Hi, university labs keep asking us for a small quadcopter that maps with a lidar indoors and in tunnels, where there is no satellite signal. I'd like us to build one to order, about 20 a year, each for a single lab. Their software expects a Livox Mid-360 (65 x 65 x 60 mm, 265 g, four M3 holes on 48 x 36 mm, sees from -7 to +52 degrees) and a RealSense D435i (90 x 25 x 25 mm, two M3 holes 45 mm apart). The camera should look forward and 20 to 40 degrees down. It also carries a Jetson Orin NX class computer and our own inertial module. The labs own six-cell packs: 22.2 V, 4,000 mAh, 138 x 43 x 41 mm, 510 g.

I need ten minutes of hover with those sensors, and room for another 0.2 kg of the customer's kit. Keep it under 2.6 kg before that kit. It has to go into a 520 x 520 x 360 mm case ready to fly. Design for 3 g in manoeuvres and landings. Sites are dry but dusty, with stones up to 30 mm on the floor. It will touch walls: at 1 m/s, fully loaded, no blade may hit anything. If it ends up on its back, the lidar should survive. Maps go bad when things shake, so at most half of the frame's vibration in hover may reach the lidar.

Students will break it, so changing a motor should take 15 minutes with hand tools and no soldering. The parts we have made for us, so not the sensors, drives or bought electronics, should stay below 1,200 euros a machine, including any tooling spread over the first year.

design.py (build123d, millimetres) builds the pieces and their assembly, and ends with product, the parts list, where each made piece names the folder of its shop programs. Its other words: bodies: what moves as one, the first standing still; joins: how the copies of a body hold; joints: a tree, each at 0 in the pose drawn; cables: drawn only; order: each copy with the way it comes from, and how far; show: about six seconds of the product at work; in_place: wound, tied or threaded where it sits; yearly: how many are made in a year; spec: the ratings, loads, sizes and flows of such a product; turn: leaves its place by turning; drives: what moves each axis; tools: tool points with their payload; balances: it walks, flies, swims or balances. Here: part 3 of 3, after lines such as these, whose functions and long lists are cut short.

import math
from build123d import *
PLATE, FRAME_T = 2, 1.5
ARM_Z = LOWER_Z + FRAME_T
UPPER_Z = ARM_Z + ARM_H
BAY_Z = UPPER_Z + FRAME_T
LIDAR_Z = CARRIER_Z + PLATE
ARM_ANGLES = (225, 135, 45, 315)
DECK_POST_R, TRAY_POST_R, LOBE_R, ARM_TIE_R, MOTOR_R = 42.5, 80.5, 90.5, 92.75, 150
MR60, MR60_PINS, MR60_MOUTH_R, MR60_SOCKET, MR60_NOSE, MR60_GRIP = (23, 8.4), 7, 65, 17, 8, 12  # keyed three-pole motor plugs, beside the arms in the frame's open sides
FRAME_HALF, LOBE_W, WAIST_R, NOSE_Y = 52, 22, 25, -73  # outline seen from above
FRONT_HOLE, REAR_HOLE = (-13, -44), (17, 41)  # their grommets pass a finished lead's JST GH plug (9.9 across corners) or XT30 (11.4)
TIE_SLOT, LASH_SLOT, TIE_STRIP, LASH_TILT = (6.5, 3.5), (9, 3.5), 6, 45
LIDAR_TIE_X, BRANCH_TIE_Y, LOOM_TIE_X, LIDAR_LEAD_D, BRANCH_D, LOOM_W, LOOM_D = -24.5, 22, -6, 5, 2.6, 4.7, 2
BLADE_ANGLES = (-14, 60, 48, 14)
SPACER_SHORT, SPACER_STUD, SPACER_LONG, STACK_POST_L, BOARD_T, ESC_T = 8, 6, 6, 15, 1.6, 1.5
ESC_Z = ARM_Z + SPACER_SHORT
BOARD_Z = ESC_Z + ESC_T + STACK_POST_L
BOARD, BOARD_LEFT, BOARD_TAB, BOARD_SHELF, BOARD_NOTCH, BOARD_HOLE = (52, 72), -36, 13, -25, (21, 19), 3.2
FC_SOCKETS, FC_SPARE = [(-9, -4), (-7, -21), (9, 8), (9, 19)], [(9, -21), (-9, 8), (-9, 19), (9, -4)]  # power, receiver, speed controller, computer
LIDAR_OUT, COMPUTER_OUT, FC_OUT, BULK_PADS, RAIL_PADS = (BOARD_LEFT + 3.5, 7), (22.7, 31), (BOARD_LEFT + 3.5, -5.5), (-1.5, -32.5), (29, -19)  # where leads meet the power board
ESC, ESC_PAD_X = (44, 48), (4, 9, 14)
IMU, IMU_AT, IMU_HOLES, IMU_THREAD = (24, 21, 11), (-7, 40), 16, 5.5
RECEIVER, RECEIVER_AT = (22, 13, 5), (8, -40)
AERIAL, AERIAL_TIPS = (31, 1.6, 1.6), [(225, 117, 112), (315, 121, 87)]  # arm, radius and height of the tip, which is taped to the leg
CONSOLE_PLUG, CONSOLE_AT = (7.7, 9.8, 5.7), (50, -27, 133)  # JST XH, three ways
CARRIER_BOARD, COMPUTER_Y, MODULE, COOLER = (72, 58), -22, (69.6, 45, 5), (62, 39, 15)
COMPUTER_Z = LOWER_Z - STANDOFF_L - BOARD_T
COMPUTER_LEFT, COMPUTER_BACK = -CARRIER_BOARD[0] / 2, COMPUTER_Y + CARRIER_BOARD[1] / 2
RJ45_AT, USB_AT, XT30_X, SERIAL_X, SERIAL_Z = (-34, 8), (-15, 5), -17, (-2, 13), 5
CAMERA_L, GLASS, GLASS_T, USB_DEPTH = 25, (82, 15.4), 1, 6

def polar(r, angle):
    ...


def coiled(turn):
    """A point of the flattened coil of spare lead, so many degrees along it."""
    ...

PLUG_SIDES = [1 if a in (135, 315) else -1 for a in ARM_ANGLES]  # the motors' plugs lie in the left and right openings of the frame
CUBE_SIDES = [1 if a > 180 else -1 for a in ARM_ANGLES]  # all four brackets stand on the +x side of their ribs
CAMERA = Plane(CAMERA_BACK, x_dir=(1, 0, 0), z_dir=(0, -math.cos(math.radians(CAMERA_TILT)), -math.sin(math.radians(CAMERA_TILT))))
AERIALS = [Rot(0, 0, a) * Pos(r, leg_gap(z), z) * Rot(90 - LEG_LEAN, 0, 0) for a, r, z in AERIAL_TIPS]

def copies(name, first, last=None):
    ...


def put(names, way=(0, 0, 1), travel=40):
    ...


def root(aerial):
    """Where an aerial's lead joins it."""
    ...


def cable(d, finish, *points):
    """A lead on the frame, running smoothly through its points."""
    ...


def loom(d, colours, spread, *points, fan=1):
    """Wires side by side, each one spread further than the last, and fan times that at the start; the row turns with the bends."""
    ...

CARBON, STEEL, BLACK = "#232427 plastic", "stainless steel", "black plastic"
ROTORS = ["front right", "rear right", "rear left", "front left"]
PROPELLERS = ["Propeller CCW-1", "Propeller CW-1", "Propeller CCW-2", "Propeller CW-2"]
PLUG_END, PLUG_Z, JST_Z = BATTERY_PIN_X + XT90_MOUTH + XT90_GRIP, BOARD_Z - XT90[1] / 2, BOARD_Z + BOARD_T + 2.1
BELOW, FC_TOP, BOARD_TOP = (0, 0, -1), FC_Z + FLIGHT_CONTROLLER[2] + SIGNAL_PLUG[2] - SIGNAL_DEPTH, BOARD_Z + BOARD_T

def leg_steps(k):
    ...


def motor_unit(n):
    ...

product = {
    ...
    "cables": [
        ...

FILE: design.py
        *loom(0.9, ["black", "orange", "white", "yellow", "green"], (0, 1, 0), (*FC_SOCKETS[2], FC_TOP), (13, 8.5, FC_TOP + 3.5), (22, 11, 221.5), (25, 15, 205), (23.6, 16, 190), (23.6, 16, BOARD_Z), (23.8, 14.5, 175.5), (28, 7, 173.5),
              (28.5, 1.5, 170.3), (ESC[0] / 2 + 2, 0, ESC_Z + ESC_T + 2.8)),
        *loom(0.9, ["black", "white", "yellow"], (1, 0, 0), (*FC_SOCKETS[3], FC_TOP), (9, 23, FC_TOP + 3.5), (9, 32, 220), (9, 37, 203), (10, 39, 190), (REAR_HOLE[0] - 3, REAR_HOLE[1], BAY_Z), (REAR_HOLE[0] - 2.5, REAR_HOLE[1] + 2, 168),
              (REAR_HOLE[0] - 2.5, REAR_HOLE[1] + 1.5, ARM_Z), (12, 40, 150), (3, 28, 146), (SERIAL_X[0], 16, 144), (SERIAL_X[0], COMPUTER_BACK + 2, COMPUTER_Z + SERIAL_Z)),
        # inertial module and 12 V to the computer
        cable(2, BLACK, (IMU_AT[0] + IMU[0] / 2 + 2, IMU_AT[1], ARM_Z + 7.5), (12.5, 39, 163), (REAR_HOLE[0] - 1, REAR_HOLE[1] - 3, ARM_Z), (16, 35, 149.5), (14, 26, 145), (SERIAL_X[1], 16, 144), (SERIAL_X[1], COMPUTER_BACK + 2, COMPUTER_Z + SERIAL_Z)),
        *loom(1.7, ["black", "red"], (0, 1.8, 0), (*COMPUTER_OUT, BOARD_TOP), (22, 33.5, 186.3), (20.5, 38, 186), (REAR_HOLE[0] + 2.5, REAR_HOLE[1], 181), (REAR_HOLE[0] + 2.5, REAR_HOLE[1] + 0.5, 170), (REAR_HOLE[0] + 2.5, REAR_HOLE[1] + 0.5, ARM_Z),
              (17, 43, 148), (5, 40, 143), (-10, 31, 143), (XT30_X, 21, 143.9), (XT30_X, COMPUTER_BACK + 8, COMPUTER_Z + SERIAL_Z), fan=2.5),
        # the computer's fan, and its console lead, which hangs free
        *loom(1, ["red", "black"], (0, 1.1, 0), (COOLER[0] / 2, -37, COMPUTER_Z - 17), (37, -37, COMPUTER_Z - 14), (40, -37, COMPUTER_Z - 4), (39, -37, COMPUTER_Z + 3), (34, -37, COMPUTER_Z + 5), (29, -37, COMPUTER_Z + BOARD_T)),
        *loom(1.3, ["orange", "white", "black"], (0, 2, 0), (27, CONSOLE_AT[1], COMPUTER_Z + BOARD_T), (29, CONSOLE_AT[1], 147), (35, CONSOLE_AT[1], 149), (40, CONSOLE_AT[1], 144), (44, CONSOLE_AT[1], 136), CONSOLE_AT),
        # the lidar's lead bows behind the deck, slack enough to leave the dampers free and too short to reach a blade, and is tied to both frame plates; its 12 V branch leaves at the upper tie
        cable(LIDAR_LEAD_D, "black rubber", (0, 59.5, LIDAR_Z - 6), (0, 60, 228), (0, 64.5, 214), (0, 63, 200), (0, 56, 187), (0, FRAME_HALF + LIDAR_LEAD_D / 2, UPPER_Z + FRAME_T / 2), (-0.5, 54.5, 172), (-3.5, 55, 164), (-13, 55, 156), (LIDAR_TIE_X, FRAME_HALF + LIDAR_LEAD_D / 2, ARM_Z - LIDAR_LEAD_D / 2),
              (-33, 53, 151.5), (-46, 42, 146.5), (-61, 22, 146.5), (-72, -4, 150.5), (-73, -19, 149.5), (-64, -31, 147.3), (COMPUTER_LEFT - 14, RJ45_AT[0], COMPUTER_Z + RJ45_AT[1])),
        cable(BRANCH_D, "black rubber", (0, 55, 187), (-5, 53, 182.5), (-20, 48, 180.2), (-39, 38, 180), (-48, 28, 180), (TIE_STRIP / 2 - FRAME_HALF, BRANCH_TIE_Y, BAY_Z + BRANCH_D / 2), (-48, 14, 182), (-43, 8, 184.7), (BOARD_LEFT, LIDAR_OUT[1], JST_Z)),
        # the camera's USB lead, with its spare length coiled and tied to the tray
        cable(4, "black rubber", tuple(CAMERA.from_local_coords((-69, 0, USB_DEPTH))), (-75, -67, 149), (-90, -56, 149), (-106, -44, 147), (-110, -34, 136), (-103, -22, 118), (-94, -6, 106),
              *[coiled(turn) for turn in range(120, 1400, 45)], (-67, -25, 99), (-66, -18, 116), (-66.5, -15, 131), (-63, -15, 139.5), (COMPUTER_LEFT - 19, USB_AT[0], COMPUTER_Z + USB_AT[1])),
        # aerial leads of the receiver and of the computer's wireless card
        cable(1.1, "black rubber", (RECEIVER_AT[0] + RECEIVER[0] / 2, RECEIVER_AT[1], ARM_Z + 3), (23, -44, 161), (29, -51.5, 160.5), (37, -59, 153), (42, -54, 132), (35, -42, 104), (35, -41, 92), (46, -45, 87), root(AERIALS[1])),
        cable(1.1, "black rubber", (COMPUTER_LEFT, COMPUTER_Y - 22, COMPUTER_Z + BOARD_T), (-41, -48, 131), (-44, -52, 118), (-51, -57.5, 112.5), root(AERIALS[0])),
    ],
    # Service: a motor comes off with four screws and its plug; the computer with four screws through the tray, and then out at the side.
    # A ball-end driver, leaning 20 degrees past the lidar's corner, reaches the four deck screws: deck, lidar and cage lift off as one, and the lidar's screws lie open in the deck's window.
    # The power unit is soldered and tested on the bench: speed controller with its four sockets, power board, capacitors and flight controller. Six screws hold it, and nothing is soldered in the frame.
    "order": [
        put("Lower plate-1"), put("Grommet-1"),
        put(copies("Computer standoff", 4), BELOW), put(copies("Standoff screw", 4)),
        put("Inertial module-1"), put(copies("Inertial module screw", 2), BELOW), put("Signal plug-6", (1, 0, 0), 8), put("Receiver-1"),
        # each arm is screwed down as it is laid on its spigots; the four screws' ends then guide the upper plate, and the posts go on last
        *[step for n, a in enumerate(ARM_ANGLES, 1) for step in (
            {"group": f"arm {n}", "steps": [put(f"Arm-{n}"), put(copies("Crush tube", 2 * n - 1, 2 * n)), put(copies("Leg sleeve", 2 * n - 1, 2 * n), (*polar(1, a + 90), 0), 15)]},
            put(f"@arm {n}"), put(f"Inner frame screw-{n}", BELOW))],
        {"group": "camera", "steps": [put("Camera bracket-1"), put(copies("Bracket insert", 2)), put(["Camera case-1", "Camera glass-1", *copies("Camera lens", 4)], tuple(CAMERA.z_dir)),
                                      put(copies("Camera screw", 2), tuple(-CAMERA.z_dir)), put("Camera plug-1", (-1, 0, 0), 15)]},
        {"group": "top", "steps": [put("Upper plate-1"), put(copies("Grommet", 2, 3))]}, put("@top"),
        put(copies("Outer frame screw", 4)), put(copies("Deck post", 4)), put(copies("Tray post", 4), BELOW),
        {"group": "board", "steps": [put("Power board-1"), put("Battery socket-1", BELOW), put(copies("Socket spacer", 2), BELOW), put("Rail capacitor-1")]},
        {"group": "base", "steps": [put("Controller plate-1"), put("Bulk capacitor-1", BELOW)]},
        {"group": "power unit", "steps": [
            put("Speed controller-1"), put(copies("Short spacer", 4), BELOW), put(copies("Stack post", 4)), put("Signal plug-5", (1, 0, 0), 8), put("@board"), put(copies("Long spacer", 4)), put("@base"), put(copies("Stack screw", 4)),
            put(copies("Controller damper", 4)), put("Controller plate-2"), put("Controller pad-1"), put("Flight controller-1"), put(copies("Signal plug", 4))]},
        put("@power unit", travel=80), put(copies("Speed controller bolt", 4), BELOW), put(copies("Socket screw", 2)), put(copies("Socket nut", 2), BELOW, 8), {"put": ["Loom tie-1"], "in_place": "tied"},
        *[put(f"Motor connector-{k + 1}", (*polar(1, a + 90 * s), 0), 25) for k, (a, s) in enumerate(zip(ARM_ANGLES, PLUG_SIDES))],
        put("@camera", (0, -1, 0)), put(copies("Bracket screw", 2)), {"put": copies("Bracket tie", 2), "in_place": "tied"},
        {"group": "computer", "steps": [put("Computer board-1"), put("Computer module-1", BELOW), put("Computer cooler-1", BELOW), put(copies("Cooler screw", 2), BELOW)]},
        put("@computer", BELOW, 70), put(copies("Computer screw", 4), BELOW),
        put(["Ethernet plug-1", "USB plug-1"], (-1, 0, 0), 20), put(["Computer plug-1", *copies("Signal plug", 7, 8)], (0, 1, 0), 15), put("Console plug-1", (1, 0, 0)),
        {"group": "tray", "steps": [put("Tray-1"), put("Battery pad-1")]}, put("@tray", BELOW), put(copies("Tray screw", 4), BELOW),
        *[step for k in range(4) for step in leg_steps(k)], *[put(f"Aerial-{k + 1}", (*polar(1, a), 0), 50) for k, (a, r, z) in enumerate(AERIAL_TIPS)], {"put": ["Coil tie-1"], "in_place": "tied"},
        {"group": "deck", "steps": [put("Deck-1"), put(copies("Cage bracket", 4)), put(copies("Cage bracket screw", 4), BELOW), put(copies("Lidar damper", 8))]},
        put("@deck"), put(copies("Deck screw", 4)),
        {"group": "lidar", "steps": [put(["Lidar case-1", "Lidar dome-1", "Lidar scanner-1", "Lidar lens-1"]), put("Lidar carrier-1", BELOW), put(copies("Lidar screw", 4), BELOW)]},
        put("@lidar"), put("Lidar plug-1", (0, 1, 0), 20), {"put": ["Lidar tie-1", "Lead tie-1", "Branch tie-1"], "in_place": "tied"}, put("Lower arch-1", travel=120), put("Upper arch-1", travel=120),
        *[put(f"Arch screw-{k + 1}", tuple(Vector(0, -s).rotate(Axis.Z, a)), 15) for k, (a, s) in enumerate(zip(ARM_ANGLES, CUBE_SIDES))], {"put": ["Crown tape-1"], "in_place": "wound"},
        *[step for n in (1, 2, 3, 4) for step in (
            {"group": f"guard {n}", "steps": [put(f"Guard-{n}"), put(copies("Guard insert", 2 * n - 1, 2 * n)), put(f"Motor seat-{n}", BELOW), put(copies("Motor sleeve", 4 * n - 3, 4 * n))]}, put(f"@guard {n}"), put(f"Guard bolt-{n}"))],
        *[{"put": [f"Motor plate-{k + 1}"], "path": [[0, 0, -10], [*polar(150, a), 0]]} for k, a in enumerate(ARM_ANGLES)],
        put(copies("Guard nut", 4), BELOW),
        *[put(motor_unit(n)) for n in (1, 2, 3, 4)], put(copies("Motor screw", 16), BELOW),
        *[put(f"Motor plug-{k + 1}", (*polar(1, a), 0), MR60_NOSE + 1) for k, a in enumerate(ARM_ANGLES)], {"put": copies("Arm tie", 4), "in_place": "tied"},
        put(copies("Guard link", 4)), put(copies("Link screw", 8)),

        # each propeller is lowered with one blade pointing outward, so that the other two pass the deck
        *[{**put(name, travel=60), "turn": {"at": [*polar(MOTOR_R, a), 0], "axis": [0, 0, 1], "angle": (a - blade + 60) % 120 - 60}} for name, a, blade in zip(PROPELLERS, ARM_ANGLES, BLADE_ANGLES)], put(copies("Propeller nut", 4)),
        put("Battery-1", (1, 0, 0), 150), {"put": ["Battery strap-1"], "in_place": "threaded"}, put("Battery plug-1", (1, 0, 0), 20),
    ],
    "show": [
        {"move": {"scan": 360}, "seconds": 1},
        {"move": {"scan": 900, **{name: 540 * (-1) ** k for k, name in enumerate(ROTORS)}}, "seconds": 1.5, "steady": True},
        {"move": {"scan": 2160, **{name: 3600 * (-1) ** k for k, name in enumerate(ROTORS)}}, "seconds": 3.5, "steady": True},
    ],
    "spec": {"grams": 2100, "volts": 22.2, "watts": 430, "run_hours": 0.17, "size": [467, 467, 343],
             "loads": [{"on": "Motor base-1", "newtons": 16, "way": [0, 0, 1]}, {"on": "Tray-1", "newtons": 21, "way": [0, 0, -1]}]},  # a rotor's full thrust; battery and payload at 3 g
}
